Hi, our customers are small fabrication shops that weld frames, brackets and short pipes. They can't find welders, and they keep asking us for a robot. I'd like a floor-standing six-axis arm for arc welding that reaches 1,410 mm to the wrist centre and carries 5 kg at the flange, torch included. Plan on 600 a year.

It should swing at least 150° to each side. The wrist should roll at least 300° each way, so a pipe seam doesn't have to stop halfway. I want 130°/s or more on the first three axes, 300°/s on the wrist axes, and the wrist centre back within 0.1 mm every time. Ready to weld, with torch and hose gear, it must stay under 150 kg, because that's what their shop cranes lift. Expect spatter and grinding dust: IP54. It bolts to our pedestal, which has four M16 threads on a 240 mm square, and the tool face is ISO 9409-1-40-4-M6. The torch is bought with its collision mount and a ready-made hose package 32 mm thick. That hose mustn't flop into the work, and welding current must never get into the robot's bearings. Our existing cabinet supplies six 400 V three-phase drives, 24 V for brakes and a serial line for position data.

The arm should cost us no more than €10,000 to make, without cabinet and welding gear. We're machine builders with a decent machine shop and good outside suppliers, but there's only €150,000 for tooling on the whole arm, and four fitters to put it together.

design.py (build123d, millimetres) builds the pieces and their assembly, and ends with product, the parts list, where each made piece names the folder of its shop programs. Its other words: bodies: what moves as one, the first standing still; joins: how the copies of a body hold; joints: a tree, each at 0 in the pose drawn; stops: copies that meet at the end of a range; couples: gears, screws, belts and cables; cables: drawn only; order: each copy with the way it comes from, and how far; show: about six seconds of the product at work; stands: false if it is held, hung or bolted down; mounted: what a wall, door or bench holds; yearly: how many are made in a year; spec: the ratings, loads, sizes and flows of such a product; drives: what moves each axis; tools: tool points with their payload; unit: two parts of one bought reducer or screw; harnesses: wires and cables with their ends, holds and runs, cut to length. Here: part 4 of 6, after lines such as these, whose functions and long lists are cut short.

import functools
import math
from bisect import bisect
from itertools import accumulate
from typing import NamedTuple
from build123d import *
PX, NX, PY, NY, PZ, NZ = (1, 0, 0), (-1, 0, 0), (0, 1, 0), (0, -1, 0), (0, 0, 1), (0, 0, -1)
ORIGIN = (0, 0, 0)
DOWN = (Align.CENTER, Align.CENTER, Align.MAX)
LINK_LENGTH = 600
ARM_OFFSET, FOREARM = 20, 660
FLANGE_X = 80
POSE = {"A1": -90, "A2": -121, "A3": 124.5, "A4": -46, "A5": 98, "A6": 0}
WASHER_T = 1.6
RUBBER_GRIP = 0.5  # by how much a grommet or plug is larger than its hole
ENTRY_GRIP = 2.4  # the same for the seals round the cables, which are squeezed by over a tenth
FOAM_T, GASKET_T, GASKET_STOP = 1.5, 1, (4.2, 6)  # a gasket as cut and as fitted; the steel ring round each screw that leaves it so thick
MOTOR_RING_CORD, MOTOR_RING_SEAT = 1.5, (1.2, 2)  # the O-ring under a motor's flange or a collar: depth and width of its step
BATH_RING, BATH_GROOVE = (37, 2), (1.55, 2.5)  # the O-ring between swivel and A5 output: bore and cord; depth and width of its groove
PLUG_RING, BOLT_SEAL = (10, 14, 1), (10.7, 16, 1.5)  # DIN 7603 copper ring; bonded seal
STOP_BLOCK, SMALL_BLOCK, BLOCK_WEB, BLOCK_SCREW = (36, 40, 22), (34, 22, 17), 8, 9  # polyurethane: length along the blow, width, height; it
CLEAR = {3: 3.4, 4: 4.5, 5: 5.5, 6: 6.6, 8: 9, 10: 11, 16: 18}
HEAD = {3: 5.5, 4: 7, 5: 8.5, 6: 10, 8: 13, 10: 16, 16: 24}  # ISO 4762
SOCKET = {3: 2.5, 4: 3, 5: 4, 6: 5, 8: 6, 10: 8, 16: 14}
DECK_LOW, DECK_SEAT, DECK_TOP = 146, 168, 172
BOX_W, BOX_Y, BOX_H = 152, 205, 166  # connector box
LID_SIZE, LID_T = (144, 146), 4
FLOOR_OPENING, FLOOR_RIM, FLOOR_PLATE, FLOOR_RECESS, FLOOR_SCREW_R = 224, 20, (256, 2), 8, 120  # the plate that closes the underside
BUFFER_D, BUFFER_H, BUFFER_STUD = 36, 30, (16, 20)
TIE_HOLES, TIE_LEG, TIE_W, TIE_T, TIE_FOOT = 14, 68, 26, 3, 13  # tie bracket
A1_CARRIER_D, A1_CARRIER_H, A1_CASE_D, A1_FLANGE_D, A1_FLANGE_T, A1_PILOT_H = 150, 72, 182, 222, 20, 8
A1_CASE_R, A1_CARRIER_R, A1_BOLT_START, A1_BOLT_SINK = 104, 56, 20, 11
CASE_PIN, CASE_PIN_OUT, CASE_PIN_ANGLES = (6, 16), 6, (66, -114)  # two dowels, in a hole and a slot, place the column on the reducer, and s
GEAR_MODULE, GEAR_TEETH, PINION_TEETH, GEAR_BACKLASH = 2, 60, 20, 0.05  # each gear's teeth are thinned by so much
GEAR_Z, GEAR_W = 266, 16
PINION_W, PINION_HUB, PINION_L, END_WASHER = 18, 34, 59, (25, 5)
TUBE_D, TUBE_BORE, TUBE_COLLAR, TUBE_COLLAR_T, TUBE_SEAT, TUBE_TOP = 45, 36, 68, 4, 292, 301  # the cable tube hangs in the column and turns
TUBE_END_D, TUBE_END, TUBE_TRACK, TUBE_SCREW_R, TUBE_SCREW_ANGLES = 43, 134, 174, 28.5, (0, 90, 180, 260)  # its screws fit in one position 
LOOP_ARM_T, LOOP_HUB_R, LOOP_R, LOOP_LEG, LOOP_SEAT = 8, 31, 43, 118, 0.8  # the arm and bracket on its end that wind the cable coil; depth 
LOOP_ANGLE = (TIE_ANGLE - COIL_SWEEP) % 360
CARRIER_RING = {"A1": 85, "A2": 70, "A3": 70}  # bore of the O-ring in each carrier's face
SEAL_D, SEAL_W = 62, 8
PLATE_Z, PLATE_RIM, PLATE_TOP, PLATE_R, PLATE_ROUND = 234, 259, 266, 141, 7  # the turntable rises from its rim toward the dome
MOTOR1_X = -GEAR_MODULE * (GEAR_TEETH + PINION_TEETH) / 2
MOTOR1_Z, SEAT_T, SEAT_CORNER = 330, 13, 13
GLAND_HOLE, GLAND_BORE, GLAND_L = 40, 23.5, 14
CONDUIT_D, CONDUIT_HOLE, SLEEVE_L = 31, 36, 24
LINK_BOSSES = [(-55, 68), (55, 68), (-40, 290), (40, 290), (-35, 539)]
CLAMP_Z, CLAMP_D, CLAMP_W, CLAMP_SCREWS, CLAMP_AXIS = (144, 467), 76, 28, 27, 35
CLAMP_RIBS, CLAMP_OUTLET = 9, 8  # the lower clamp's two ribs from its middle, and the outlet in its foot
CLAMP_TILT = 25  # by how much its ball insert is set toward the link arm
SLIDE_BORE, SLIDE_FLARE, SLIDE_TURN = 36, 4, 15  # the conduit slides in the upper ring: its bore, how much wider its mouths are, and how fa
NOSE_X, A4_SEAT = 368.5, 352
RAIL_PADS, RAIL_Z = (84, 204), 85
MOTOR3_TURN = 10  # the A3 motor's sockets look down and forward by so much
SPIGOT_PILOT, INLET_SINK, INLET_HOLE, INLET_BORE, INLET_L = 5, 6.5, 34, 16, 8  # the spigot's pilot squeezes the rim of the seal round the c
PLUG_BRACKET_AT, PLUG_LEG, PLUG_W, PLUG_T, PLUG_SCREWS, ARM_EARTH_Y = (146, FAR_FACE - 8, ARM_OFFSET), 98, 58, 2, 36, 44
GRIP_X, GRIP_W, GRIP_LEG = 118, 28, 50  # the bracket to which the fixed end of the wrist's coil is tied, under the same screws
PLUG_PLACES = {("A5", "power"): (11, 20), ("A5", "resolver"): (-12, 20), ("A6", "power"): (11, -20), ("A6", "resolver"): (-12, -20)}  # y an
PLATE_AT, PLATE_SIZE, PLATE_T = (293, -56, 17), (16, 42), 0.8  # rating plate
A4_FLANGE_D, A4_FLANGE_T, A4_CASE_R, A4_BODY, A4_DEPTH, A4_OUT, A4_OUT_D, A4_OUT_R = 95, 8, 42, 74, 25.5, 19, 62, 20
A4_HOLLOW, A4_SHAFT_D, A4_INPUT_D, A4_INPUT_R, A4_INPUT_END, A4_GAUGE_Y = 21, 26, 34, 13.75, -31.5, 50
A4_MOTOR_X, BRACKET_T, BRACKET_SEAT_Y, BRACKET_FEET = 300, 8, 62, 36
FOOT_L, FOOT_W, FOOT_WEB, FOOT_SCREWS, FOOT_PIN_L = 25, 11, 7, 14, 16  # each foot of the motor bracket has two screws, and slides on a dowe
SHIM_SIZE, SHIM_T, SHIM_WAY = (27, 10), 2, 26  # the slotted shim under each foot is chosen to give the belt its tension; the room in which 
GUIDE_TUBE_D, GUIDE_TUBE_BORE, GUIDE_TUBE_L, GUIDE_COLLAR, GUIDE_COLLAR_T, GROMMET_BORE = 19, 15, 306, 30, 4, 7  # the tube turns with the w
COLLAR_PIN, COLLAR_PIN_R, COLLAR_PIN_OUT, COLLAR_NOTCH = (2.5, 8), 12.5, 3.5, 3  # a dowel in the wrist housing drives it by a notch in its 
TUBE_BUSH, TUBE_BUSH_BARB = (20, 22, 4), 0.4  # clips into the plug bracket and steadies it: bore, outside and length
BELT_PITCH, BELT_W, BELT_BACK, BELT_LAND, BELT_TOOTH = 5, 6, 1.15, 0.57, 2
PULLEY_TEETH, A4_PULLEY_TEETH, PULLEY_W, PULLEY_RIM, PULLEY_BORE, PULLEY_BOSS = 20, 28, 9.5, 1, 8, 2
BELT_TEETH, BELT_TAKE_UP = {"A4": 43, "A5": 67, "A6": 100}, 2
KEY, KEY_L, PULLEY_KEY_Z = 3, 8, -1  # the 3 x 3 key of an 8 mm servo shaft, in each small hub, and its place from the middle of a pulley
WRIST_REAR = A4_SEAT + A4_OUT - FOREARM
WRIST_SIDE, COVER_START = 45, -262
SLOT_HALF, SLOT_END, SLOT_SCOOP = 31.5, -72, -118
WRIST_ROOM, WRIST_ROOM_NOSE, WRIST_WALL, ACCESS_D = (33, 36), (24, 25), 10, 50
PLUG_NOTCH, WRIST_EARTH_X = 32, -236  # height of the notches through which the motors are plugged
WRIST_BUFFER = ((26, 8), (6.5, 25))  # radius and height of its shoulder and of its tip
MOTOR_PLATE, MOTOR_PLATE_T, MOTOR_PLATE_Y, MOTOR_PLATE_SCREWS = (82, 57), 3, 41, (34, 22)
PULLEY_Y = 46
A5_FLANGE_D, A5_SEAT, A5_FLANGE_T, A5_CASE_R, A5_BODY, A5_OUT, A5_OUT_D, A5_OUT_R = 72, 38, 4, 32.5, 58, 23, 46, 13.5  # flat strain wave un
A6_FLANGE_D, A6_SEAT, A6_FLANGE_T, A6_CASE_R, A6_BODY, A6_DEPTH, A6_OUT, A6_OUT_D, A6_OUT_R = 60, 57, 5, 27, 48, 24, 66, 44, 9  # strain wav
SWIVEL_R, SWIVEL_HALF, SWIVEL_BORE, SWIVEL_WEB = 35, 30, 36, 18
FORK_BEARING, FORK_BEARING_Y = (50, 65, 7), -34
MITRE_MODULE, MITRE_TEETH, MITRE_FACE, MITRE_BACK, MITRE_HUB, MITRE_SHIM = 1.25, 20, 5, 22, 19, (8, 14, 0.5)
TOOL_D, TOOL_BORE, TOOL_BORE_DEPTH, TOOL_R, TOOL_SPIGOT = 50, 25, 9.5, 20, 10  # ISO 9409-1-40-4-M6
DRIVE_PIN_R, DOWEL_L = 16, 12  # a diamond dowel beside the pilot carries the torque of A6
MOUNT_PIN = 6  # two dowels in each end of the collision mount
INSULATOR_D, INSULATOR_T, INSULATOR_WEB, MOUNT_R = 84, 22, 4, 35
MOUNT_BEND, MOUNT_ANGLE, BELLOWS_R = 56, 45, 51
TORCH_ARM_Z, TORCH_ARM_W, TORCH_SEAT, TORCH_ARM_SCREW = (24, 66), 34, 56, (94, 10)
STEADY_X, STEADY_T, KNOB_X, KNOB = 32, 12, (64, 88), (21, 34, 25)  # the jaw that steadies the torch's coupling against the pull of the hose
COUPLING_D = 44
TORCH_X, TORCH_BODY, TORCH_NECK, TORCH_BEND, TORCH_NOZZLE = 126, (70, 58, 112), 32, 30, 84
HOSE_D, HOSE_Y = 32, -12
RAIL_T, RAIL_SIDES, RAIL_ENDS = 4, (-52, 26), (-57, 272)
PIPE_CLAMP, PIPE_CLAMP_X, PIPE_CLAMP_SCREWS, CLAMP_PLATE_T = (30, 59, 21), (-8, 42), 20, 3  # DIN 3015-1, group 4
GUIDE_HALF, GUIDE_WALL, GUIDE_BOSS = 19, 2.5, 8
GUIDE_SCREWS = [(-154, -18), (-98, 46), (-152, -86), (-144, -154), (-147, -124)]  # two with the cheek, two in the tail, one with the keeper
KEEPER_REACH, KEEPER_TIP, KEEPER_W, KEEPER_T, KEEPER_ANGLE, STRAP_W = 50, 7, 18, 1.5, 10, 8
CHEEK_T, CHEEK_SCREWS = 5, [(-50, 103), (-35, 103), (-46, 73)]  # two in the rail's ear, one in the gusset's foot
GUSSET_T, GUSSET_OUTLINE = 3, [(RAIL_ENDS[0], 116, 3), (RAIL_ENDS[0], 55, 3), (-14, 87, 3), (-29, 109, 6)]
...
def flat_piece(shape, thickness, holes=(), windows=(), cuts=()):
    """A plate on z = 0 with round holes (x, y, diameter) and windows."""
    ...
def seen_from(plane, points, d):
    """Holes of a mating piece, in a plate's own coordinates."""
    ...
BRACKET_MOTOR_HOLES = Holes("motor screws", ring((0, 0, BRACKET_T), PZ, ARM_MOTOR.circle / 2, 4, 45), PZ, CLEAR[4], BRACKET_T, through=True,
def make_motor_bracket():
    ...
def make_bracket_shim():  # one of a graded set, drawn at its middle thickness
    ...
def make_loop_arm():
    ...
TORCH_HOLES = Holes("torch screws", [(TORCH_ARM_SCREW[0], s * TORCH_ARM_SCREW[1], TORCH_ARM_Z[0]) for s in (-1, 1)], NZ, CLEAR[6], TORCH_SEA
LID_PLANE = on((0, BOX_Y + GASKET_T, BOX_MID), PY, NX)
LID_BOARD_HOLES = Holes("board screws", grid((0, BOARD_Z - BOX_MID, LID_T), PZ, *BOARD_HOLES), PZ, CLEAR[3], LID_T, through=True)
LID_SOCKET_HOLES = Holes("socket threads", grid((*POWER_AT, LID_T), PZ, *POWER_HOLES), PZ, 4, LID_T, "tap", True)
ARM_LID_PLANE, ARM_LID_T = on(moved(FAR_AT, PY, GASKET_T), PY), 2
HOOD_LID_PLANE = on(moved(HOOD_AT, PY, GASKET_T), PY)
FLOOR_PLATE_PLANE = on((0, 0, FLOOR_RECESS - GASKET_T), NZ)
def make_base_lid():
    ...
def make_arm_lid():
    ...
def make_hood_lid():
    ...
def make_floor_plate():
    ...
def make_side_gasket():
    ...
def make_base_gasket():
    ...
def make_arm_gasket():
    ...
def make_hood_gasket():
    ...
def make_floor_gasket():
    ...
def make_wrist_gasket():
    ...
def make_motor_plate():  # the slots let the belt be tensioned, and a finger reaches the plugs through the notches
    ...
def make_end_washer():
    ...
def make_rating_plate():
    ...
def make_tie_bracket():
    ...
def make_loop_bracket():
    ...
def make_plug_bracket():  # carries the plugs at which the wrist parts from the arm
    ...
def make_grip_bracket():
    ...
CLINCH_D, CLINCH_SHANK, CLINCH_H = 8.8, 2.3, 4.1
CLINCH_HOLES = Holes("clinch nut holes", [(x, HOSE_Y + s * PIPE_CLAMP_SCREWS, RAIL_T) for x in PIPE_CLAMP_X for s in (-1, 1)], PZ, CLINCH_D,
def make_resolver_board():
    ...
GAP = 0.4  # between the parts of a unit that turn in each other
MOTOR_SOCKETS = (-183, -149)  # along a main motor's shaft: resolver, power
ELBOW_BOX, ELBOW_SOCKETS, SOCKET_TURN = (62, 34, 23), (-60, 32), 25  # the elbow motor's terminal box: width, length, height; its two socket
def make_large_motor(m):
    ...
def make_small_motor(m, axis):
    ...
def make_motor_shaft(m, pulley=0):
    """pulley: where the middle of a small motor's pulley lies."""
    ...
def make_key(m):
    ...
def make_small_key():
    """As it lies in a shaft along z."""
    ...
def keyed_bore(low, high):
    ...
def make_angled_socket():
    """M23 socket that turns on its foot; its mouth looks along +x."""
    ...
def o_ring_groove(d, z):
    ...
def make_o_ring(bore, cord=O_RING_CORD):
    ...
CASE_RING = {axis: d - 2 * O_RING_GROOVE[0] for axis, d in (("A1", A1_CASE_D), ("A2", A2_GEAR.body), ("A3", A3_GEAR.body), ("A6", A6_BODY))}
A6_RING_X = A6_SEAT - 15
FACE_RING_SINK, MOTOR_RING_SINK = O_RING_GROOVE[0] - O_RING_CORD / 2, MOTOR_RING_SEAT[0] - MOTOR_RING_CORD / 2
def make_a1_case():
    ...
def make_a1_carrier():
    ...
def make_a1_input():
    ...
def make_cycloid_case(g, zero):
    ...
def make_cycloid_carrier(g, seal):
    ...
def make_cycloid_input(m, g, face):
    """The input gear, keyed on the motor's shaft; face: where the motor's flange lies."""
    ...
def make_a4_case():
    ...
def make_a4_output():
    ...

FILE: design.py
def make_a4_input():
    return turned_piece(stepped([(pilot(A4_INPUT_D), A4_INPUT_END, -A4_DEPTH - GAP), (A4_SHAFT_D, -A4_DEPTH - GAP, A4_OUT - 2)], [(A4_HOLLOW, A4_INPUT_END, A4_OUT - 2)], 0.3), [Holes("", ring((0, 0, A4_INPUT_END), NZ, A4_INPUT_R, 6), NZ, 3, 5)])


def make_a5_case():  # the A5 and A6 units are drawn along their axes, from the wrist centre
    holes = Holes("", ring((0, 0, A5_SEAT + A5_FLANGE_T), PZ, A5_CASE_R, 12, 15), PZ, CLEAR[3], A5_FLANGE_T)
    return turned_piece(stepped([(pilot(A5_BODY), A5_OUT + 3, A5_SEAT), (A5_FLANGE_D, A5_SEAT, A5_SEAT + A5_FLANGE_T)], [(A5_OUT_D + 2 * GAP, A5_OUT + 3, A5_SEAT - 4), (14 + 2 * GAP, A5_SEAT - 4, A5_SEAT + A5_FLANGE_T)], 0.3), [holes])


def make_a5_output():
    return turned_piece(stepped([(pilot(A5_OUT_D), A5_OUT, A5_SEAT - 4 - GAP)], edge=0.3), [Holes("", ring((0, 0, A5_OUT), NZ, A5_OUT_R, 8, 22.5), NZ, 4, 8)])


def make_a5_input():
    return turned_piece(stepped([(14, A5_SEAT - 4, PULLEY_Y - PULLEY_BOSS), (PULLEY_BORE, PULLEY_Y - PULLEY_BOSS, PULLEY_Y + PULLEY_W)], edge=0.3), KEYSEATS[1:])


def make_a6_case():
    holes = Holes("", ring((0, 0, A6_SEAT + A6_FLANGE_T), PZ, A6_CASE_R, 8, 22.5), PZ, CLEAR[3], A6_FLANGE_T)
    with BuildPart() as case:
        add(turned_piece(stepped([(pilot(A6_BODY), A6_SEAT - A6_DEPTH, A6_SEAT), (A6_FLANGE_D, A6_SEAT, A6_SEAT + A6_FLANGE_T)], [(14 + 2 * GAP, A6_SEAT - A6_DEPTH, A6_SEAT - 4), (A6_OUT_D + 2 * GAP, A6_SEAT - 4, A6_SEAT + A6_FLANGE_T)], 0.3), [holes]))
        o_ring_groove(A6_BODY, A6_RING_X)
    return case.part


def make_a6_output():
    return turned_piece(stepped([(A6_OUT_D, A6_SEAT - 4 + GAP, A6_OUT)], edge=0.3), [Holes("", ring((0, 0, A6_OUT), PZ, A6_OUT_R, 6), PZ, 3, 7.5), Holes("", [(0, 0, A6_OUT)], PZ, TOOL_SPIGOT, 3), Holes("", ring((0, 0, A6_OUT), PZ, DRIVE_PIN_R, 2, 90), PZ, 4, DOWEL_L / 2)])


def make_a6_input():
    return turned_piece(stepped([(PULLEY_BORE, SHAFT_TIP, MITRE_SEAT), (14, MITRE_SEAT, A6_SEAT - 4)], edge=0.3), KEYSEATS[:1])


def make_pulley(teeth, flanged=False):
    """HTD 5M pulley, its teeth centred on z = 0: keyed, or bolted to a hollow shaft. Only a motor's has flanges, so the belt slides on over the other."""
    tip, half = pitch_radius(teeth) - BELT_LAND, PULLEY_W / 2
    with BuildPart() as pulley:
        with BuildSketch():
            Circle(tip)
            with PolarLocations(tip - 0.3, teeth):
                SlotOverall(2 * BELT_TOOTH - 0.2, 3.1, mode=Mode.SUBTRACT)
        extrude(amount=half - PULLEY_RIM * flanged, both=True)
        for way in (PZ, NZ) * flanged:
            post(moved(ORIGIN, way, half - PULLEY_RIM), way, round(tip + 2), PULLEY_RIM)
        if teeth == PULLEY_TEETH:
            post((0, 0, -half), NZ, 6.5, PULLEY_BOSS)
            sunk([(tip, 0, 0)], PX, 3, tip)
            keyed_bore(-half - PULLEY_BOSS, half)
        else:
            post((0, 0, half), PZ, A4_INPUT_D / 2 + 3, 2)
            sunk([(0, 0, half + 2)], PZ, A4_INPUT_D, 2)
            sunk([(0, 0, half)], PZ, A4_HOLLOW, PULLEY_W)
            sunk(ring((0, 0, half), PZ, A4_INPUT_R, 6), PZ, CLEAR[3], PULLEY_W)
    return pulley.part


def belt_shape(axis):
    r1, r2 = pitch_radius(PULLEY_TEETH), pitch_radius(A4_PULLEY_TEETH if axis == "A4" else PULLEY_TEETH)
    slant = math.asin((r1 - r2) / CENTRES[axis])
    return r1, r2, slant, CENTRES[axis] * math.cos(slant)


def belt_phases(axis):
    """How far each pulley is turned so that its grooves take the belt's teeth."""
    r1, r2, slant, run = belt_shape(axis)
    return [math.degrees(math.pi / 2 - slant - s / r) for s, r in ((BELT_PITCH / 2, r1), ((BELT_PITCH / 2 - run) % BELT_PITCH, r2))]


def make_belt(axis):
    (r1, r2, a, run), centres = belt_shape(axis), CENTRES[axis]

    def spot(s, h):  # s along the loop, clockwise from the top of the motor's pulley; h outside the pitch line
        wrap = r2 * (math.pi - 2 * a)
        if s < run:
            return (r1 + h) * math.sin(a) + s * math.cos(a), (r1 + h) * math.cos(a) - s * math.sin(a)
        if s < run + wrap:
            t = math.pi / 2 - a - (s - run) / r2
            return centres + (r2 + h) * math.cos(t), (r2 + h) * math.sin(t)
        if (s := s - run - wrap) < run:
            return centres + (r2 + h) * math.sin(a) - s * math.cos(a), -(r2 + h) * math.cos(a) - s * math.sin(a)
        t = a - math.pi / 2 - (s - run) / r1
        return (r1 + h) * math.cos(t), (r1 + h) * math.sin(t)

    tooth = [(-1.45, 0), (-0.8, BELT_TOOTH - 0.2), (0.8, BELT_TOOTH - 0.2), (1.45, 0)]
    first, second = spot(0, BELT_BACK), spot(run, BELT_BACK)
    with BuildPart() as belt:
        with BuildSketch():
            with BuildLine():
                Line(first, second)
                ThreePointArc(second, (centres + r2 + BELT_BACK, 0), (second[0], -second[1]))
                Line((second[0], -second[1]), (first[0], -first[1]))
                ThreePointArc((first[0], -first[1]), (-r1 - BELT_BACK, 0), first)
            make_face()
            Polygon(*[spot((k + 0.5) * BELT_PITCH + u, -BELT_LAND - h) for k in range(BELT_TEETH[axis]) for u, h in tooth][::-1], align=None, mode=Mode.SUBTRACT)
        extrude(amount=BELT_W / 2, both=True)
    return belt.part


def make_mitre_gear():
    """Its cone's apex is the origin, its hub lies along +z, and a tooth stands on +x."""
    r, k = MITRE_MODULE * MITRE_TEETH / 2, math.sqrt(0.5)
    toe, root = 1 - MITRE_FACE * k / r, 1.25 * MITRE_MODULE * k
    flank = [(radius - r / k, radius * math.sin(angle)) for radius, angle in involute_tooth(MITRE_MODULE, MITRE_TEETH / k, 0.14)]
    flank = [(flank[0][0] - 0.4, flank[0][1]), *flank[-4:]]
    heel = [Vector(r + h * k, s * w, r - h * k) for s in (1, -1) for h, w in flank[::s]]
    tooth = Solid.make_loft([Wire.make_polygon([p * f for p in heel]) for f in (0.995, toe + 0.005)], ruled=True)
    with BuildPart() as gear:
        turned([(PULLEY_BORE / 2, (r + root) * toe + 1), ((r - root) * toe - 1, (r + root) * toe + 1), ((r - root) * toe, (r + root) * toe), (r - root, r + root), (MITRE_HUB / 2, 2 * r - MITRE_HUB / 2), (MITRE_HUB / 2, MITRE_BACK), (PULLEY_BORE / 2, MITRE_BACK)])
        with PolarLocations(0, MITRE_TEETH):
            add(tooth)
        sunk([(MITRE_HUB / 2, 0, MITRE_SCREW_Z)], PX, 3, MITRE_HUB / 2)
        keyed_bore(0, MITRE_BACK)
    return gear.part


def make_bearing_ring(size, outer):
    bore, outside, width = size
    split = bore + (outside - bore) * 0.33
    return turned_piece(stepped([(outside if outer else split, 0, width)], [(split + 0.1 if outer else bore, 0, width)], 0.15))


def make_ring(bore, outside, height):
    return turned_piece(stepped([(outside, 0, height)], [(bore, 0, height)], min(0.3, height / 5)))


def make_shaft_seal(shaft, outside, width):
    r, room = shaft / 2, (outside - shaft) / 2
    case = [(0.93, 0), (1, 0.1), (1, 0.9), (0.93, 1), (0.76, 1), (0.72, 0.95), (0.72, 0.28)]
    lip = [(0.3, 0.28), (0.25, 0.42), (0.36, 0.6), (0.36, 0.88), (0.23, 0.95), (0, 0.72), (0.2, 0.28), (0.22, 0)]
    with BuildPart() as seal:
        turned([(r + a * room, b * width) for a, b in case + lip])
    return seal.part


def make_buffer():
    """Polyurethane sleeve bonded round a steel core that ends in a stud."""
    r, (d, length) = BUFFER_D / 2, BUFFER_STUD
    with BuildPart() as buffer:
        turned([(0, -length), (d / 2, -length), (d / 2, 0), (r, 0), (r, BUFFER_H - 1), (r - 1, BUFFER_H), (0, BUFFER_H)])
        hexagon_socket(BUFFER_H, SOCKET[10], 8)
    return buffer.part


def make_stop_block(size):
    """Polyurethane block with a steel bush for its screw; x points toward the blow."""
    with BuildPart() as block:
        slab(Plane.XY, *size[:2], 3, size[2])
        machine([Holes("", [(BLOCK_SCREW - size[0] / 2, 0, size[2])], PZ, CLEAR[6], size[2], sink=(11, size[2] - BLOCK_WEB))])
    return block.part


def make_grommet(bore, outside, length, grip=RUBBER_GRIP):
    return turned_piece(stepped([(outside + grip, -length, 0), (outside + grip + 3.5, 0, 2)], [(bore, -length, 2)]))


def make_tube_bush():
    bore, outside, length = TUBE_BUSH
    r, back = outside / 2, -PLUG_T - 0.1
    return turned_piece(([(r - 0.3, -length), (r + TUBE_BUSH_BARB, back - 0.3), (r + TUBE_BUSH_BARB, back), (r, back), (r, 0), (r + 2, 0), (r + 2, 1.5)], [(bore / 2, -length), (bore / 2, 1.5)]))


def make_wrist_buffer():
    """Conical push-in buffer: it shuts the access hole, and the swivel's nose meets it at both ends of A5."""
    r, ((shoulder, rise), (tip, height)) = (ACCESS_D + RUBBER_GRIP) / 2, WRIST_BUFFER
    return turned_piece(([(0, height), (tip, height), (shoulder, rise), (shoulder, 0), (r, 0), (r, -6), (r - 0.6, -7)], [(0, -7)]))


def hexagon_socket(z, flats, depth):
    with BuildSketch(Plane.XY.offset(z)) as hexagon:
        RegularPolygon(flats / 2, 6, major_radius=False)
    extrude(hexagon.sketch, amount=-depth, mode=Mode.SUBTRACT)


@functools.cache
def make_screw(d, length):
    head, tip = HEAD[d] / 2, min(0.12 * d, 0.6)
    with BuildPart() as screw:
        turned([(0, -length), (d / 2 - tip, -length), (d / 2, tip - length), (d / 2, 0), (head, 0), (head, 0.9 * d), (head - 0.1 * d, d), (0, d)])
        hexagon_socket(d, SOCKET[d], 0.55 * d)
    return screw.part


def make_set_screw(d, length):
    with BuildPart() as screw:
        turned([(0, -length), (0.38 * d, -length), (d / 2, 0.12 * d - length), (d / 2, 0), (0, 0)])
        hexagon_socket(0, d / 2, 0.39 * length)
    return screw.part

def make_oil_plug():
    with BuildPart() as plug:
        turned([(0, -8), (4.5, -8), (5, -7.5), (5, 0), (7, 0), (7, 2.6), (6.6, 3), (0, 3)])
        hexagon_socket(3, 5, 5)
    return plug.part


def make_hexagon(flats, height, d):
    with BuildPart() as nut:
        with BuildSketch():
            RegularPolygon(flats / 2, 6, major_radius=False)
            Circle(d / 2, mode=Mode.SUBTRACT)
        extrude(amount=height)
    return nut.part


def make_lock_nut(d, flats, height, collar):
    with BuildPart() as nut:
        add(make_hexagon(flats, height, d))
        turned([(d / 2, height), (flats * 0.47, height), (flats * 0.4, collar), (d / 2, collar)])
    return nut.part


def make_clinch_nut():
    return turned_piece(stepped([(11, -CLINCH_H, 0), (CLINCH_D + 0.04, 0, CLINCH_SHANK)], [(6, -CLINCH_H, CLINCH_SHANK)], 0.2))


def make_panel_housing(plug):  # takes a wrist plug from one side and its cable's plug from the other
    with BuildPart() as housing:
        slab(Plane.XY.offset(-PLUG_T), plug.width + 2.45, plug.height + 2.45, 0.5, PLUG_T)
        slab(Plane.XY, plug.width + 5.4, plug.height + 5.4, 1, 1.2)
        slab(Plane.XY.offset(-PLUG_T), plug.width + 0.4, plug.height + 0.4, 0.3, 2 * PLUG_T, mode=Mode.SUBTRACT)
    return housing.part


def make_dowel(d, length):
    return turned_piece(stepped([(d, 0, length)]))


def make_diamond_pin(d, length, head):
    """A dowel with an m6 shank, whose e7 head locates only along y."""
    with BuildPart() as pin:
        add(turned_piece(stepped([(d + 0.01, 0, length - head), (d - 0.025, length - head, length)])))
        with BuildSketch(Plane.XY.offset(length - head)):
            Circle(d)
            Polygon((0.36 * d, 0), (0, 0.75 * d), (-0.36 * d, 0), (0, -0.75 * d), align=None, mode=Mode.SUBTRACT)
        extrude(amount=head, mode=Mode.SUBTRACT)
    return pin.part


def make_sleeve():
    return turned_piece(stepped([(CONDUIT_HOLE + RUBBER_GRIP, -SLEEVE_L, 0)], [(CONDUIT_D, -SLEEVE_L, 0)], 0.6))


def make_knob():
    d, height, thread = KNOB
    with BuildPart() as knob:
        turned([(0, -thread), (2.4, -thread), (3, 0.6 - thread), (3, 0), (6.5, 0), (6.5, height - 17), (d / 2, height - 14), (d / 2, height), (0, height)])
        fillet(knob.edges().sort_by(Axis.Z)[-1], 4)
        with Locations((0, 0, height)), PolarLocations(d / 2 + 1.5, 8):
            Cylinder(2.5, 17, align=DOWN, mode=Mode.SUBTRACT)
    return knob.part


CLAMP_SEAT = 14
CLAMP_BORE = Rot(-CLAMP_TILT, 0, 0)


def make_conduit_clamp(saddle, sliding=False):
    """Half of a ring round z; the saddle has the foot."""
    r, half, side = CLAMP_D / 2, CLAMP_W / 2, 1 if saddle else -1
    with BuildPart() as clamp:
        turned([(0, -half), (r, -half), (r, 4 - half), (r - 2, 4 - half), (r - 2, half - 4), (r, half - 4), (r, half), (0, half)])
        if saddle:
            Box(CLAMP_D - 4, CLAMP_AXIS, CLAMP_W - 2, align=(Align.CENTER, Align.MIN, Align.CENTER))
        if sliding:
            mouth = SLIDE_BORE / 2 + SLIDE_FLARE
            with BuildSketch(Plane.XZ):
                with BuildLine():
                    ThreePointArc((mouth, -half), (SLIDE_BORE / 2, 0), (mouth, half))
                    Polyline((mouth, half), (0, half), (0, -half), (mouth, -half))
                make_face()
            revolve(axis=Axis.Z, mode=Mode.SUBTRACT)
        else:
            with Locations(CLAMP_BORE):
                Cylinder(CONDUIT_D / 2, 2 * CLAMP_W, mode=Mode.SUBTRACT)
            sunk([(0, CLAMP_AXIS, 0)], PY, CLAMP_OUTLET, CLAMP_AXIS)
        Box(CLAMP_D, CLAMP_AXIS if saddle else r, CLAMP_W, align=(Align.CENTER, Align.MIN if side > 0 else Align.MAX, Align.CENTER), mode=Mode.INTERSECT)
        machine([Holes("", [(s * CLAMP_SCREWS, -r, 0) for s in (-1, 1)], NY, CLEAR[6], CLAMP_D, sink=(11, r - CLAMP_SEAT))])
    return clamp.part


def make_pipe_clamp():
    """Half of a DIN 3015 clamp: the hose lies along x on z = 0."""
    with BuildPart() as clamp:
        slab(Plane.XY, *PIPE_CLAMP[:2], 4, PIPE_CLAMP[2])
        Cylinder(HOSE_D / 2, PIPE_CLAMP[0], rotation=(0, 90, 0), mode=Mode.SUBTRACT)
        sunk([(0, s * PIPE_CLAMP_SCREWS, PIPE_CLAMP[2]) for s in (-1, 1)], PZ, CLEAR[6], PIPE_CLAMP[2])
    return clamp.part


def make_hose_strap():
    with BuildPart() as strap:
        Cylinder(HOSE_D / 2 + 2, STRAP_W)
        with Locations((HOSE_D / 2 + 3, 0)):
            Box(8, 12, STRAP_W + 2)
        Cylinder(HOSE_D / 2, 2 * STRAP_W, mode=Mode.SUBTRACT)
    return strap.part


def make_power_socket():
    with BuildPart() as socket:
        slab(Plane.XY, *POWER_SOCKET, 4, POWER_FLANGE_T)
        slab(Plane.XY, POWER_SOCKET[0] - 21, POWER_SOCKET[1], 5, 28)
        slab(Plane.XY.offset(16), POWER_CUTOUT[0] - 1, POWER_CUTOUT[1] - 1, 3, 12, mode=Mode.SUBTRACT)
        slab(Plane.XY, POWER_CUTOUT[0] - 1, POWER_CUTOUT[1] - 1, 3, SOCKET_BACK + 3)
        with GridLocations(MODULE_PITCH, 0, MODULE_PLACES, 1):
            Box(*MODULE, -SOCKET_BACK, align=DOWN)
        for way in (PY, NY):  # pins of the locking lever
            post(moved((0, 0, 18), way, POWER_SOCKET[1] / 2), way, 3, 4)
        sunk(grid((0, 0, POWER_FLANGE_T), PZ, *POWER_HOLES), PZ, CLEAR[4], POWER_FLANGE_T)
    return socket.part


def make_socket_gasket():
    return flat_piece(outline(oblong(*POWER_SOCKET, 4)), 1.2 * GASKET_T, seen_from(Plane.XY, grid(ORIGIN, PZ, *POWER_HOLES), CLEAR[4]), [oblong(*POWER_CUTOUT, 3)])


def make_data_socket():
    r, (depth, width) = DATA_THREAD / 2, MOTOR_RING_SEAT
    return turned_piece(([(0, -12), (r, -12), (r, depth), (r + width, depth), (r + width, 0), (11.5, 0), (11.5, 4), (7.5, 4), (7.5, 13), (6, 13)], [(0, 5), (6, 5)]))


BEND = Pos(0, MOUNT_BEND, 0) * Rot(-MOUNT_ANGLE, 0, 0) * Pos(0, -MOUNT_BEND, 0)


def mount_wedge(d, mode):
    revolve(disc(d), Axis((0, MOUNT_BEND, 0), NX), MOUNT_ANGLE, mode=mode)


MOUNT_FOOT = 6
MOUNT_END = Plane(BEND)
MOUNT_THREADS = [tuple(MOUNT_END.from_local_coords(p)) for p in ring(ORIGIN, PZ, MOUNT_R, 4)]


def make_collision_mount():
    with BuildPart() as mount:
        mount_wedge(2 * MOUNT_R - 14, Mode.ADD)
        post(ORIGIN, PZ, INSULATOR_D / 2, MOUNT_FOOT)
        turned([(0, 0), (INSULATOR_D / 2, 0), (INSULATOR_D / 2 - 1, -12), (0, -12)], MOUNT_END)
        machine([Holes("", ring((0, 0, INSULATOR_D), PZ, MOUNT_R, 4, 45), PZ, CLEAR[5], INSULATOR_D, sink=(9.5, INSULATOR_D - MOUNT_FOOT))])
        sunk(MOUNT_THREADS, tuple(MOUNT_END.z_dir), 5, 12)
        sunk(ring(ORIGIN, NZ, MOUNT_R, 2), NZ, MOUNT_PIN, MOUNT_FOOT)
        sunk([tuple(MOUNT_END.from_local_coords(p)) for p in ring(ORIGIN, PZ, MOUNT_R, 2, 135)], tuple(MOUNT_END.z_dir), MOUNT_PIN, DOWEL_L / 2)
    return mount.part


def make_bellows():
    folds = [BELLOWS_R - 7, BELLOWS_R - 1, BELLOWS_R, BELLOWS_R - 1] * 3 + [BELLOWS_R - 7]
    with BuildPart() as boot:
        for k, radius in enumerate(folds):
            with BuildSketch(Plane(Pos(0, MOUNT_BEND, 0) * Rot(-0.5 - (MOUNT_ANGLE - 1) * k / (len(folds) - 1), 0, 0) * Pos(0, -MOUNT_BEND, 0))):
                Circle(radius)
        loft(ruled=True)
        mount_wedge(INSULATOR_D, Mode.SUBTRACT)
    return boot.part


TORCH_SHIFT, TORCH_COUPLING, NECK_D, NECK_R, NOZZLE_D, NOZZLE_L = -7, 66, 17, 110, 21, 58
NECK_START = TORCH_BODY[2] + 22
NECK_END = Pos(0, 0, NECK_START + TORCH_NECK) * Pos(-NECK_R, 0, 0) * Rot(0, -TORCH_BEND, 0) * Pos(NECK_R, 0, 0)


def make_torch_drive():
    """The torch's wire drive: z runs from its top face toward the work."""
    with BuildPart() as drive:
        slab(on((TORCH_SHIFT, 0, 0), PZ), *TORCH_BODY[:2], 5, TORCH_BODY[2], 2)
        r = COUPLING_D / 2
        turned([(0, -TORCH_COUPLING), (r - 2, -TORCH_COUPLING), (r, 3 - TORCH_COUPLING), (r, -52), (r - 2, -51), (r - 2, -47), (r, -46), (r, -30), (r - 3, -28), (r - 3, 0), (0, 0)])
        turned([(0, TORCH_BODY[2]), (19, TORCH_BODY[2]), (19, TORCH_BODY[2] + 6), (25, TORCH_BODY[2] + 8), (25, NECK_START - 6), (16, NECK_START), (0, NECK_START)])
        sunk([(TORCH_ARM_SCREW[0] - TORCH_X, s * TORCH_ARM_SCREW[1], 0) for s in (-1, 1)], NZ, 6, 15)
    return drive.part


def make_torch_neck():
    with BuildPart() as neck:
        turned([(0, NECK_START), (12, NECK_START), (11, NECK_START + 18), (NECK_D / 2, NECK_START + 24), (NECK_D / 2, NECK_START + TORCH_NECK), (0, NECK_START + TORCH_NECK)])
        with BuildSketch(Plane.XY.offset(NECK_START + TORCH_NECK)):
            Circle(NECK_D / 2)
        revolve(axis=Axis((-NECK_R, 0, NECK_START + TORCH_NECK), NY), revolution_arc=TORCH_BEND)
        turned([(0, 0), (NECK_D / 2 + 2, 0), (NECK_D / 2 + 2, TORCH_NOZZLE - NOZZLE_L), (0, TORCH_NOZZLE - NOZZLE_L)], Plane(NECK_END))
    return neck.part


def make_gas_nozzle():
    start = TORCH_NOZZLE - NOZZLE_L
    with BuildPart() as nozzle:
        turned([(0, start), (NOZZLE_D / 2, start), (NOZZLE_D / 2, TORCH_NOZZLE - 16), (8, TORCH_NOZZLE), (7, TORCH_NOZZLE), (9, TORCH_NOZZLE - 16), (9, start + 12), (4, start + 12), (3, TORCH_NOZZLE - 2), (0, TORCH_NOZZLE - 2)])
    return nozzle.part


# ================================================================ where everything stands
def seats(frame, holes, lift=0.0):
    """Where the heads of a set of screws bear: in the counterbores, or lifted by what they clamp."""
    return [frame * at(moved(p, holes.out, lift - (holes.sink[1] if holes.sink else 0)), holes.out) for p in holes.at]


FLOOR = COLUMN = Location()
LINK = link_at(POSE["A2"])
ARM = LINK * arm_at(POSE["A3"])
WRIST = ARM * Pos(FOREARM, 0, ARM_OFFSET) * Rot(POSE["A4"], 0, 0)
SWIVEL = WRIST * Rot(0, POSE["A5"], 0)
FLANGE = SWIVEL * Pos(FLANGE_X, 0, 0) * Rot(0, 90, 0) * spin(POSE["A6"])
MOUNT = FLANGE * Pos(0, 0, INSULATOR_T)
HOLDER = MOUNT * BEND * spin(180)
STEADY = HOLDER * Pos(0, 0, TORCH_ARM_Z[0] - STEADY_T)
TORCH = HOLDER * Pos(TORCH_X, 0, TORCH_SEAT)
LID = LID_PLANE.location
BOARD_AT = at((0, BOX_Y + GASKET_T - STANDOFF_L, BOARD_Z), NY)
GEAR1 = Pos(0, 0, DECK_SEAT)
GEAR2 = at(moved(SHOULDER, PY, A2_SEAT), NY)
GEAR3 = ARM * at((0, A3_SEAT, 0), NY)
GEAR4 = ARM * at((A4_SEAT, 0, ARM_OFFSET), PX)
MOTOR1 = at((MOTOR1_X, 0, MOTOR1_Z), NZ, NX)
MOTOR2 = at(moved(SHOULDER, PY, MOTOR2_Y), NY, NX)
MOTOR3 = ARM * at((0, MOTOR3_Y, 0), NY, NX) * spin(MOTOR3_TURN)
MOTOR4 = ARM * at((A4_MOTOR_X, CENTRES["A4"], ARM_OFFSET), PX, NY)
PLATES = {axis: WRIST * at((-CENTRES[axis], s * MOTOR_PLATE_Y, 0), (0, s, 0)) for axis, s in SIDES.items()}
MOTOR5, MOTOR6 = PLATES["A5"], PLATES["A6"] * spin(180)  # their sockets face the gap between them
PINION_AT = Pos(MOTOR1_X, 0, MOTOR1_Z - SHAFT_COLLAR - PINION_L) * spin(180 / PINION_TEETH)
ROTOR1 = MOTOR1 * spin(180 - 180 / PINION_TEETH)
PULLEY_AT = {"A4": A4_SEAT + A4_INPUT_END - PULLEY_W / 2 - A4_MOTOR_X, **dict.fromkeys(SIDES, PULLEY_SCREW_Z - MOTOR_PLATE_Y)}  # from the motor's flange
BELT_AT = {axis: place * Pos(0, 0, PULLEY_AT[axis]) for axis, place in {"A4": MOTOR4, **PLATES}.items()}
DRIVING = {axis: place * spin(belt_phases(axis)[0]) for axis, place in BELT_AT.items()}
DRIVEN = {axis: place * Pos(CENTRES[axis], 0, 0) * spin(belt_phases(axis)[1]) for axis, place in BELT_AT.items()}
CROSS = DRIVEN["A6"] * Pos(0, 0, -PULLEY_SCREW_Z)
INPUT6 = SWIVEL * at(ORIGIN, PX, NY) * spin(180 / MITRE_TEETH - belt_phases("A6")[1] - POSE["A5"])
TRUNNION_AT = SWIVEL * at(ORIGIN, NY)
PULLEYS = [*DRIVING.values(), DRIVEN["A5"], DRIVEN["A6"]]
SMALL_KEYS = [*[place * Pos(0, 0, PULLEY_KEY_Z) for place in PULLEYS], *[place * Pos(0, 0, MITRE_KEY_Z) for place in (CROSS, INPUT6)]]
CASE_PINS = [COLUMN * Pos(moved(p, PZ, CASE_PIN_OUT - CASE_PIN[1])) for p in CASE_PIN_HOLES.at]
BRACKET_PINS = [place * spin(90) for place in seats(ARM, FOOT_PINS, -FOOT_PINS.depth)]
DRIVE_PIN = FLANGE * at(moved(DRIVE_PIN_HOLES.at[0], PZ, DOWEL_L / 2), NZ, PY)
MOUNT_PINS = [frame * Pos(*p[:2], -DOWEL_L / 2) for frame, holes in ((MOUNT, MOUNT_PIN_HOLES), (HOLDER, POST_PIN_HOLES)) for p in holes.at]
HOOD_LID, FLOOR_LID = HOOD_LID_PLANE.location, FLOOR_PLATE_PLANE.location
POWER_SOCKET_AT = LID * Pos(*POWER_AT, LID_T + GASKET_T)
SIDE_COVER = ARM * at(moved(NEAR_AT, NY, GASKET_T), NY)
SPIGOT_AT = SIDE_COVER * ENTRY_SEAT
RAIL = ARM * Pos(0, 0, RAIL_Z)
GUIDE = ARM * at((0, RAIL_SIDES[0] + GUIDE_HALF, 0), NY)
HOSE_Z = RAIL_Z + RAIL_T + PIPE_CLAMP[2]
STRAPS = [COLUMN * at((35, 72, 490), (-0.93, 0, 0.36), PY), ARM * at((-118, -12, -247), (-0.64, 0, 0.77), (0.77, 0, 0.64)), ARM * at((490, -22, 138), (0.98, 0, -0.18), (0.18, 0, 0.98))]
CLAMP, SLIDE = [LINK * place for place in CLAMP_PLACES]
WRIST_SIDES = [WRIST, WRIST * Rot(180, 0, 0)]
TUBE = COLUMN * spin(LOOP_ANGLE - 90)
LOOP_ARM = COLUMN * spin(LOOP_ANGLE) * Pos(0, 0, TUBE_END)
LOOP_BRACKET = LOOP_ARM * at((LOOP_R, 0, 0), NZ, NX)
PLUG_BRACKET = ARM * at(moved(PLUG_BRACKET_AT, PY, PLUG_T), NY, NX)
GRIP_BRACKET = ARM * at((GRIP_X, PLUG_BRACKET_AT[1], ARM_OFFSET), NY, PX)
GROMMET = WRIST * at((WRIST_REAR + WRIST_WALL, 0, 0), PX)
GUIDE_TUBE_AT = WRIST * at((WRIST_REAR + GUIDE_COLLAR_T, 0, 0), NX, NY)
PANEL = {plug: ARM * at((PLUG_BRACKET_AT[0], y, ARM_OFFSET + z), PX) for plug, (y, z) in PLUG_PLACES.items()}
EARTHS = {"base": seats(FLOOR, EARTH_HOLES._replace(at=[(x, y, DECK_LOW) for x, y, _ in EARTH_HOLES.at], out=NZ)), "column": seats(COLUMN, COLUMN_EARTH_HOLES),
          "arm": [ARM * at((PLUG_BRACKET_AT[0], ARM_EARTH_Y, ARM_OFFSET), PX)], "link": seats(LINK, LINK_EARTH_HOLE)}
WRIST_EARTH = WRIST * at((WRIST_EARTH_X, -WRIST_ROOM[0], 0), PY)
SOCKETS = {"A1": [MOTOR1 * at((x, MAIN_MOTOR.side / 2, sum(MOTOR_SOCKETS) / 2), PY, PZ) for x in (15, -15)],
           "A2": [MOTOR2 * at((0, MAIN_MOTOR.side / 2, z), PY, PX) for z in MOTOR_SOCKETS],
           "A3": [MOTOR3 * at((s * ELBOW_SOCKETS[1] / 2, ELBOW_MOTOR.side / 2 + ELBOW_BOX[2], ELBOW_SOCKETS[0]), PY, NZ) * spin(SOCKET_TURN) for s in (1, -1)]}
PLUG_SEATS = [place for frame, hole in ((COLUMN, FILLER1_HOLE), (COLUMN, SPARE_HOLE), (LINK, HUB_FILLERS[0]), (LINK, HUB_FILLERS[1]), (FLOOR, DRAIN1_HOLE), (COLUMN, DRAIN2_HOLE), (ARM, DRAIN3_HOLE), (SWIVEL, FILLER6_HOLE)) for place in seats(frame, hole)]
GASKET_STOPS = {"base": seats(FLOOR, LID_HOLES), "arm": seats(ARM, FAR_HOLES), "side": seats(ARM, NEAR_HOLES), **{axis: seats(WRIST, WRIST_COVER_HOLES[s]) for axis, s in SIDES.items()},
                "hood": seats(COLUMN, HOOD_HOLES), "floor": seats(FLOOR, FLOOR_HOLES)}
INLET = SPIGOT_AT * Pos(INLET_AT)
KEEPER = GUIDE * Pos(*GUIDE_SCREWS[4], 0) * spin(KEEPER_ANGLE) * at((-KEEPER_REACH - KEEPER_T, 0, 0), PX, PZ)
INPUT2_SCREW = A2_SEAT - MOTOR2_Y + MAIN_MOTOR.reach + 16
INPUT3_SCREW = A3_SEAT - MOTOR3_Y + ELBOW_MOTOR.reach + 16

# Socket cap screws of class 12.9 by their job: diameter, length, body and seats. Those in shafts, gears, pulleys and brackets, and the set screws,
# are locked and sealed with thread adhesive. The rings of shoulder and elbow are painted with the robot.
RINGS = ("A2 case", "shoulder hub", "elbow hub", "A3 case")
SCREWS = {
    "A1 carrier": (10, 80, "base", seats(FLOOR, CARRIER_HOLES, A1_CARRIER_H - A1_BOLT_SINK + BOLT_SEAL[2])),
    "base tie": (5, 12, "base", [TIE * Pos(TIE_FOOT, s * TIE_HOLES / 2, TIE_T) for s in (-1, 1)]),
    **{f"{body} earth": (6, 12, body, [place * Pos(0, 0, WASHER_T) for place in places]) for body, places in EARTHS.items()},
    "wrist earth": (4, 8, "wrist", [WRIST_EARTH * Pos(0, 0, WASHER_T / 2)]),
    "floor plate": (4, 10, "base", seats(FLOOR, FLOOR_HOLES, GASKET_T + FLOOR_PLATE[1])),
    "base lid": (4, 12, "base", seats(FLOOR, LID_HOLES, GASKET_T + LID_T)),
    "power socket": (4, 10, "base", seats(LID, LID_SOCKET_HOLES, GASKET_T + POWER_FLANGE_T)),
    "standoff": (3, 10, "base", seats(LID, LID_BOARD_HOLES)),
    "board": (3, 10, "base", [BOARD_AT * Pos(p) for p in grid((0, 0, BOARD_T), PZ, *BOARD_HOLES)]),
    "centre gear": (5, 20, "A1 input", seats(Pos(0, 0, GEAR_Z), CENTRE_GEAR_HOLES)),
    "pinion": (6, 30, "A1 rotor", [PINION_AT * at((0, 0, -END_WASHER[1]), NZ)]),
    "cable tube": (4, 10, "column", seats(COLUMN, TUBE_THREADS, TUBE_COLLAR_T)),
    "loop bracket": (5, 10, "column", [LOOP_BRACKET * Pos(TIE_FOOT, s * TIE_HOLES / 2, TIE_T) for s in (-1, 1)]),
    "A1 case": (8, 35, "column", seats(COLUMN, CASE1_HOLES)),
    "A1 motor": (8, 25, "column", seats(COLUMN, MOTOR1_HOLES, MAIN_MOTOR.flange)),
    "A2 case": (6, 25, "column", seats(COLUMN, CASE2_HOLES, A2_GEAR.flange_t)),
    "A2 motor": (8, 25, "column", seats(COLUMN, MOTOR2_HOLES, MAIN_MOTOR.flange)),
    "A2 input": (6, 30, "A2 rotor", [GEAR2 * Pos(0, 0, INPUT2_SCREW)]),
    "hood lid": (4, 12, "column", seats(COLUMN, HOOD_HOLES, GASKET_T + LID_T)),
    "hose holder": (6, 12, "column", seats(COLUMN, HOLDER_HOLES, HOLDER_T)),
    "shoulder hub": (6, 65, "link", seats(LINK, HUB_HOLES[0])),
    "elbow hub": (5, 35, "link", seats(LINK, HUB_HOLES[1])),
    "conduit clamps": (6, 60, "link", seats(LINK, CLAMP_HOLES, CLAMP_AXIS + CLAMP_SEAT)),

    "stop blocks": (6, 20, "link", [place for hole in BLOCK_HOLES for place in seats(LINK, hole, BLOCK_WEB)]),
    "A3 case": (5, 20, "arm", seats(ARM, CASE3_HOLES, A3_GEAR.flange_t)),
    "A3 motor": (6, 20, "arm", seats(ARM, MOTOR3_HOLES, ELBOW_MOTOR.flange)),
    "A3 input": (5, 30, "A3 rotor", [GEAR3 * Pos(0, 0, INPUT3_SCREW)]),
    "A4 case": (3, 16, "arm", seats(ARM, CASE4_HOLES, A4_FLANGE_T)),
    "A4 pulley": (3, 14, "A4 input", [DRIVEN["A4"] * at(p, NZ) for p in ring((0, 0, -PULLEY_W / 2), PZ, A4_INPUT_R, 6)]),
    "A4 motor": (4, 10, "arm", seats(MOTOR4, BRACKET_MOTOR_HOLES)),
    "A4 bracket": (4, 16, "arm", seats(ARM, FOOT_THREADS, SHIM_T + FOOT_WEB)),
    "plug bracket": (5, 12, "arm", seats(ARM, PLUG_BRACKET_HOLES, 2 * PLUG_T)),
    "arm lid": (4, 10, "arm", seats(ARM, FAR_HOLES, GASKET_T + ARM_LID_T)),
    "side cover": (4, 12, "arm", seats(SIDE_COVER, COVER_HOLES)),
    "spigot": (4, 12, "arm", seats(SPIGOT_AT, SPIGOT_SCREWS)),
    "rail": (6, 12, "arm", seats(ARM, RAIL_HOLES, RAIL_T)),
    "hose clamps": (6, 55, "arm", seats(RAIL, CLINCH_HOLES, 2 * PIPE_CLAMP[2] + CLAMP_PLATE_T)),
    "cheek": (5, 20, "arm", [GUIDE * Pos(*p, GUIDE_HALF + CHEEK_T + GUSSET_T) for p in CHEEK_SCREWS]),
    "guide cheek": (4, 50, "arm", [GUIDE * Pos(*p, GUIDE_HALF + CHEEK_T) for p in GUIDE_SCREWS[:2]]),
    "guide tail": (4, 45, "arm", [GUIDE * Pos(*p, GUIDE_HALF) for p in GUIDE_SCREWS[2:4]]),
    "keeper": (4, 50, "arm", [GUIDE * Pos(*GUIDE_SCREWS[4], GUIDE_HALF + KEEPER_T)]),
    "A4 output": (4, 16, "wrist", [WRIST * at(moved(p, PX, WRIST_WALL), PX) for p in OUT4_HOLES.at]),
    "A5 case": (3, 10, "wrist", seats(WRIST, CASE5_HOLES, A5_FLANGE_T)),
    **{f"{axis} motor": (4, 10, "wrist", [motor * Pos(p) for p in ring((0, 0, MOTOR_PLATE_T), PZ, WRIST_MOTOR.circle / 2, 4, 45)]) for axis, motor in (("A5", MOTOR5), ("A6", MOTOR6))},
    **{f"{axis} plate": (4, 10, "wrist", seats(WRIST, holes, MOTOR_PLATE_T)) for axis, holes in PLATE_HOLES.items()},
    **{f"{axis} cover": (4, 12, "wrist", seats(side, COVER_SCREW_HOLES)) for axis, side in zip(SIDES, WRIST_SIDES)},
    "A5 output": (4, 12, "swivel", [SWIVEL * at(moved(p, NY, OUT5_HOLES.depth), NY) for p in OUT5_HOLES.at]),
    "trunnion": (3, 16, "swivel", seats(TRUNNION_AT, TRUNNION_HOLES)),
    "A6 case": (3, 12, "swivel", seats(SWIVEL, CASE6_HOLES, A6_FLANGE_T)),
    "A6 output": (3, 10, "flange", seats(FLANGE, OUT6_HOLES)),
    "insulator": (6, 16, "flange", seats(FLANGE, INSULATOR_HOLES, WASHER_T)),
    "mount": (5, 16, "flange", seats(FLANGE, MOUNT_HOLES, MOUNT_FOOT)),
    "post": (5, 16, "flange", seats(HOLDER, POST_HOLES)),
    "torch arm": (6, 30, "flange", seats(HOLDER, POST_SCREWS)),
    "torch": (6, 25, "flange", seats(HOLDER, TORCH_HOLES)),
}


def screw_piece(job):
    return "{} M{}x{}".format("Ring screw" if job in RINGS else "Screw", *SCREWS[job][:2])


def screws(piece):
    return [place * make_screw(d, length) for job, (d, length, _, places) in SCREWS.items() if screw_piece(job) == piece for place in places]


def copies(piece, *places):
    return [place * piece for place in places]


if __name__ == "__main__":
    assembly = Compound(children=[
        FLOOR * make_base(),  # Base-1
        COLUMN * make_column(),  # Column-1
        LINK * make_link_arm(),  # Link arm-1
        ARM * make_arm(),  # Arm-1
        WRIST * make_wrist_housing(),  # Wrist housing-1
        SWIVEL * make_swivel(),  # Swivel-1
        FLANGE * make_tool_flange(),  # Tool flange-1
        *copies(make_wrist_cover(), *WRIST_SIDES),  # Wrist cover
        *copies(make_wrist_gasket(), *[side * at((0, WRIST_SIDE, 0), PY) for side in WRIST_SIDES]),  # Wrist gasket
        SIDE_COVER * make_side_cover(),  # Side cover-1
        ARM * at(NEAR_AT, NY) * make_side_gasket(),  # Side gasket-1
        INLET * make_grommet(INLET_BORE, INLET_HOLE, INLET_L, ENTRY_GRIP),  # Inlet seal-1
        *copies(make_ring(*GASKET_STOP, GASKET_T), *sum(GASKET_STOPS.values(), [])),  # Gasket stop
        SPIGOT_AT * make_conduit_spigot(),  # Conduit spigot-1
        ARM * ARM_LID_PLANE.location * make_arm_lid(),  # Arm lid-1
        ARM * at(FAR_AT, PY) * make_arm_gasket(),  # Arm gasket-1
        ARM * at(PLATE_AT, NY) * make_rating_plate(),  # Rating plate-1
        LID * make_base_lid(),  # Base lid-1
        LID * Pos(0, 0, -GASKET_T) * make_base_gasket(),  # Base gasket-1
        BOARD_AT * make_resolver_board(),  # Resolver board-1
        *copies(make_hexagon(5.5, STANDOFF_L, 3), *seats(LID, LID_BOARD_HOLES, -LID_T - STANDOFF_L)),  # Standoff
        POWER_SOCKET_AT * make_power_socket(),  # Power socket-1
        LID * Pos(*POWER_AT, LID_T) * make_socket_gasket(),  # Socket gasket-1
        LID * Pos(*DATA_AT, LID_T) * make_data_socket(),  # Data socket-1
        LID * Pos(*DATA_AT, LID_T + MOTOR_RING_SEAT[0] / 2) * make_o_ring(DATA_THREAD, MOTOR_RING_CORD),  # Socket O-ring-1
        LID * Pos(*DATA_AT, -2.8) * make_hexagon(19, 2.8, DATA_THREAD),  # Socket nut-1
        TIE * make_tie_bracket(),  # Tie bracket-1
        FLOOR_LID * make_floor_plate(),  # Floor plate-1
        FLOOR_LID * Pos(0, 0, -GASKET_T) * make_floor_gasket(),  # Floor gasket-1
        HOOD_LID * make_hood_lid(),  # Hood lid-1
        HOOD_LID * Pos(0, 0, -GASKET_T) * make_hood_gasket(),  # Hood gasket-1
        HOOD_LID * Pos(0, 0, LID_T) * make_grommet(GLAND_BORE, GLAND_HOLE, GLAND_L, ENTRY_GRIP),  # Hood seal-1
        TUBE * make_cable_tube(),  # Cable tube-1
        *copies(make_dowel(*CASE_PIN), *CASE_PINS),  # Case pin
        LOOP_ARM * make_loop_arm(),  # Loop arm-1
        TUBE * at(moved(SCREW_SEAT.at, PX, 10), PX) * make_set_screw(4, 10),  # Loop set screw-1
        LOOP_BRACKET * make_loop_bracket(),  # Loop bracket-1
        Pos(0, 0, TUBE_SEAT + MOTOR_RING_SINK) * make_o_ring(TUBE_D, MOTOR_RING_CORD),  # Collar O-ring-1
        GEAR1 * make_a1_carrier(),  # A1 reducer carrier-1
        GEAR1 * make_a1_case(),  # A1 reducer case-1
        GEAR1 * make_a1_input(),  # A1 reducer input-1
        Pos(0, 0, PLATE_Z + A1_PILOT_H - 4.5) * make_o_ring(CASE_RING["A1"]),  # A1 O-ring-1
        GEAR1 * Pos(0, 0, FACE_RING_SINK) * make_o_ring(CARRIER_RING["A1"]),  # Tube O-ring-1
        *copies(make_ring(*BOLT_SEAL), *seats(FLOOR, CARRIER_HOLES, A1_CARRIER_H - A1_BOLT_SINK)),  # Bolt seal
        *copies(make_o_ring(MAIN_MOTOR.pilot, MOTOR_RING_CORD), MOTOR1 * Pos(0, 0, MOTOR_RING_SINK), MOTOR2 * Pos(0, 0, MOTOR_RING_SINK)),  # Main motor O-ring
        MOTOR3 * Pos(0, 0, MOTOR_RING_SINK) * make_o_ring(ELBOW_MOTOR.pilot, MOTOR_RING_CORD),  # Elbow motor O-ring-1
        *copies(make_o_ring(CARRIER_RING["A2"]), GEAR2 * Pos(0, 0, A2_GEAR.out - FACE_RING_SINK), GEAR3 * Pos(0, 0, A3_GEAR.out - FACE_RING_SINK)),  # Hub O-ring
        Pos(0, 0, DECK_SEAT - SEAL_W) * make_shaft_seal(TUBE_D, SEAL_D, SEAL_W),  # Shaft seal-1
        Pos(0, 0, GEAR_Z) * make_centre_gear(),  # Centre gear-1
        PINION_AT * make_pinion(),  # Pinion-1
        PINION_AT * Pos(0, 0, -END_WASHER[1]) * make_end_washer(),  # End washer-1
        *copies(make_large_motor(MAIN_MOTOR), MOTOR1, MOTOR2),  # Main motor
        *copies(make_motor_shaft(MAIN_MOTOR), ROTOR1, MOTOR2),  # Main motor shaft
        *copies(make_key(MAIN_MOTOR), ROTOR1, MOTOR2),  # Main key
        *copies(make_angled_socket(), *SOCKETS["A1"], *SOCKETS["A2"]),  # Main motor socket
        GEAR2 * make_cycloid_case(A2_GEAR, LINK_BOSSES[0]),  # A2 reducer case-1
        LINK * at((0, A2_SEAT, 0), NY) * make_cycloid_carrier(A2_GEAR, CARRIER_RING["A2"]),  # A2 reducer carrier-1
        GEAR2 * spin(180) * make_cycloid_input(MAIN_MOTOR, A2_GEAR, A2_SEAT - MOTOR2_Y),  # A2 reducer input-1
        GEAR2 * Pos(0, 0, -6) * make_o_ring(CASE_RING["A2"]),  # A2 O-ring-1
        MOTOR3 * make_large_motor(ELBOW_MOTOR),  # Elbow motor-1
        MOTOR3 * make_motor_shaft(ELBOW_MOTOR),  # Elbow motor shaft-1
        MOTOR3 * make_key(ELBOW_MOTOR),  # Elbow key-1
        *copies(make_angled_socket(), *SOCKETS["A3"]),  # Elbow motor socket
        GEAR3 * make_cycloid_case(A3_GEAR, (LINK_BOSSES[4][0], LINK_BOSSES[4][1] - LINK_LENGTH)),  # A3 reducer case-1
        LINK * at((0, A3_SEAT, LINK_LENGTH), NY) * make_cycloid_carrier(A3_GEAR, CARRIER_RING["A3"]),  # A3 reducer carrier-1
        GEAR3 * spin(180 + MOTOR3_TURN) * make_cycloid_input(ELBOW_MOTOR, A3_GEAR, A3_SEAT - MOTOR3_Y),  # A3 reducer input-1
        GEAR3 * Pos(0, 0, -6) * make_o_ring(CASE_RING["A3"]),  # A3 O-ring-1
        MOTOR4 * make_motor_bracket(),  # Motor bracket-1
        *copies(make_bracket_shim(), *seats(ARM, FOOT_PINS)),  # Bracket shim
        BRACKET_PINS[0] * make_dowel(4, FOOT_PIN_L),  # Bracket pin-1
        BRACKET_PINS[1] * make_diamond_pin(4, FOOT_PIN_L, FOOT_PIN_L - FOOT_PINS.depth),  # Bracket diamond pin-1
        MOTOR4 * make_small_motor(ARM_MOTOR, "A4"),  # Arm motor-1
        MOTOR4 * spin(belt_phases("A4")[0]) * make_motor_shaft(ARM_MOTOR, PULLEY_AT["A4"]),  # Arm motor shaft-1
        GEAR4 * make_a4_case(),  # A4 reducer case-1
        WRIST * at((WRIST_REAR - A4_OUT, 0, 0), PX) * spin(22.5) * make_a4_output(),  # A4 reducer output-1
        DRIVEN["A4"] * Pos(0, 0, PULLEY_W / 2 - A4_INPUT_END) * make_a4_input(),  # A4 reducer input-1
        DRIVEN["A4"] * make_pulley(A4_PULLEY_TEETH),  # Hollow pulley-1
        *copies(make_pulley(PULLEY_TEETH, True), *PULLEYS[:3]),  # Pulley
        *copies(make_pulley(PULLEY_TEETH), *PULLEYS[3:]),  # Plain pulley
        *copies(make_small_key(), *SMALL_KEYS),  # Small key
        *copies(make_set_screw(3, 6), *[p * at((KEY_TOP + 6, 0, 0), PX) for p in PULLEYS]),  # Pulley set screw
        BELT_AT["A4"] * make_belt("A4"),  # A4 belt-1
        BELT_AT["A5"] * make_belt("A5"),  # A5 belt-1
        BELT_AT["A6"] * make_belt("A6"),  # A6 belt-1
        GUIDE_TUBE_AT * make_guide_tube(),  # Guide tube-1
        seats(WRIST, COLLAR_PIN_HOLE, COLLAR_PIN_OUT - COLLAR_PIN[1])[0] * make_dowel(*COLLAR_PIN),  # Collar pin-1
        GROMMET * make_grommet(GROMMET_BORE, GUIDE_TUBE_D, 5.5),  # Grommet-1
        PLUG_BRACKET * make_plug_bracket(),  # Plug bracket-1
        GRIP_BRACKET * make_grip_bracket(),  # Grip bracket-1
        ARM * at((PLUG_BRACKET_AT[0] - PLUG_T, 0, ARM_OFFSET), NX) * make_tube_bush(),  # Tube bush-1
        PANEL["A5", "power"] * make_panel_housing(SMALL_PLUGS["A5"]["power"]),  # A5 power housing-1
        PANEL["A5", "resolver"] * make_panel_housing(SMALL_PLUGS["A5"]["resolver"]),  # A5 resolver housing-1
        PANEL["A6", "power"] * make_panel_housing(SMALL_PLUGS["A6"]["power"]),  # A6 power housing-1
        PANEL["A6", "resolver"] * make_panel_housing(SMALL_PLUGS["A6"]["resolver"]),  # A6 resolver housing-1
        WRIST * at((SLOT_END, 0, 0), PX) * make_wrist_buffer(),  # Wrist buffer-1
        *copies(make_motor_plate(), *PLATES.values()),  # Motor plate
        MOTOR5 * make_small_motor(WRIST_MOTOR, "A5"),  # Wrist motor-1
        PLATES["A5"] * spin(belt_phases("A5")[0]) * make_motor_shaft(WRIST_MOTOR, PULLEY_AT["A5"]),  # Wrist motor shaft-1
        MOTOR6 * make_small_motor(WRIST_MOTOR, "A6"),  # Flange motor-1
        PLATES["A6"] * spin(belt_phases("A6")[0]) * make_motor_shaft(WRIST_MOTOR, PULLEY_AT["A6"]),  # Flange motor shaft-1
        WRIST * at(ORIGIN, PY) * make_a5_case(),  # A5 reducer case-1
        SWIVEL * at(ORIGIN, PY) * make_a5_output(),  # A5 reducer output-1
        SWIVEL * at((0, A5_OUT - BATH_GROOVE[0] + BATH_RING[1] / 2, 0), PY) * make_o_ring(*BATH_RING),  # Swivel O-ring-1
        DRIVEN["A5"] * Pos(0, 0, -PULLEY_SCREW_Z) * make_a5_input(),  # A5 reducer input-1
        TRUNNION_AT * make_trunnion(),  # Trunnion-1
        TRUNNION_AT * Pos(0, 0, TRUNNION_GROOVE[1] + TRUNNION_GROOVE[2] / 2) * make_o_ring(TRUNNION_GROOVE[0], MOTOR_RING_CORD),  # Trunnion O-ring-1
        TRUNNION_AT * Pos(0, 0, SWIVEL_HALF) * make_bearing_spacer(),  # Bearing spacer-1
        TRUNNION_AT * Pos(0, 0, -FORK_BEARING_Y) * make_bearing_ring(FORK_BEARING, False),  # Fork bearing inner ring-1
        TRUNNION_AT * Pos(0, 0, -FORK_BEARING_Y) * make_bearing_ring(FORK_BEARING, True),  # Fork bearing outer ring-1
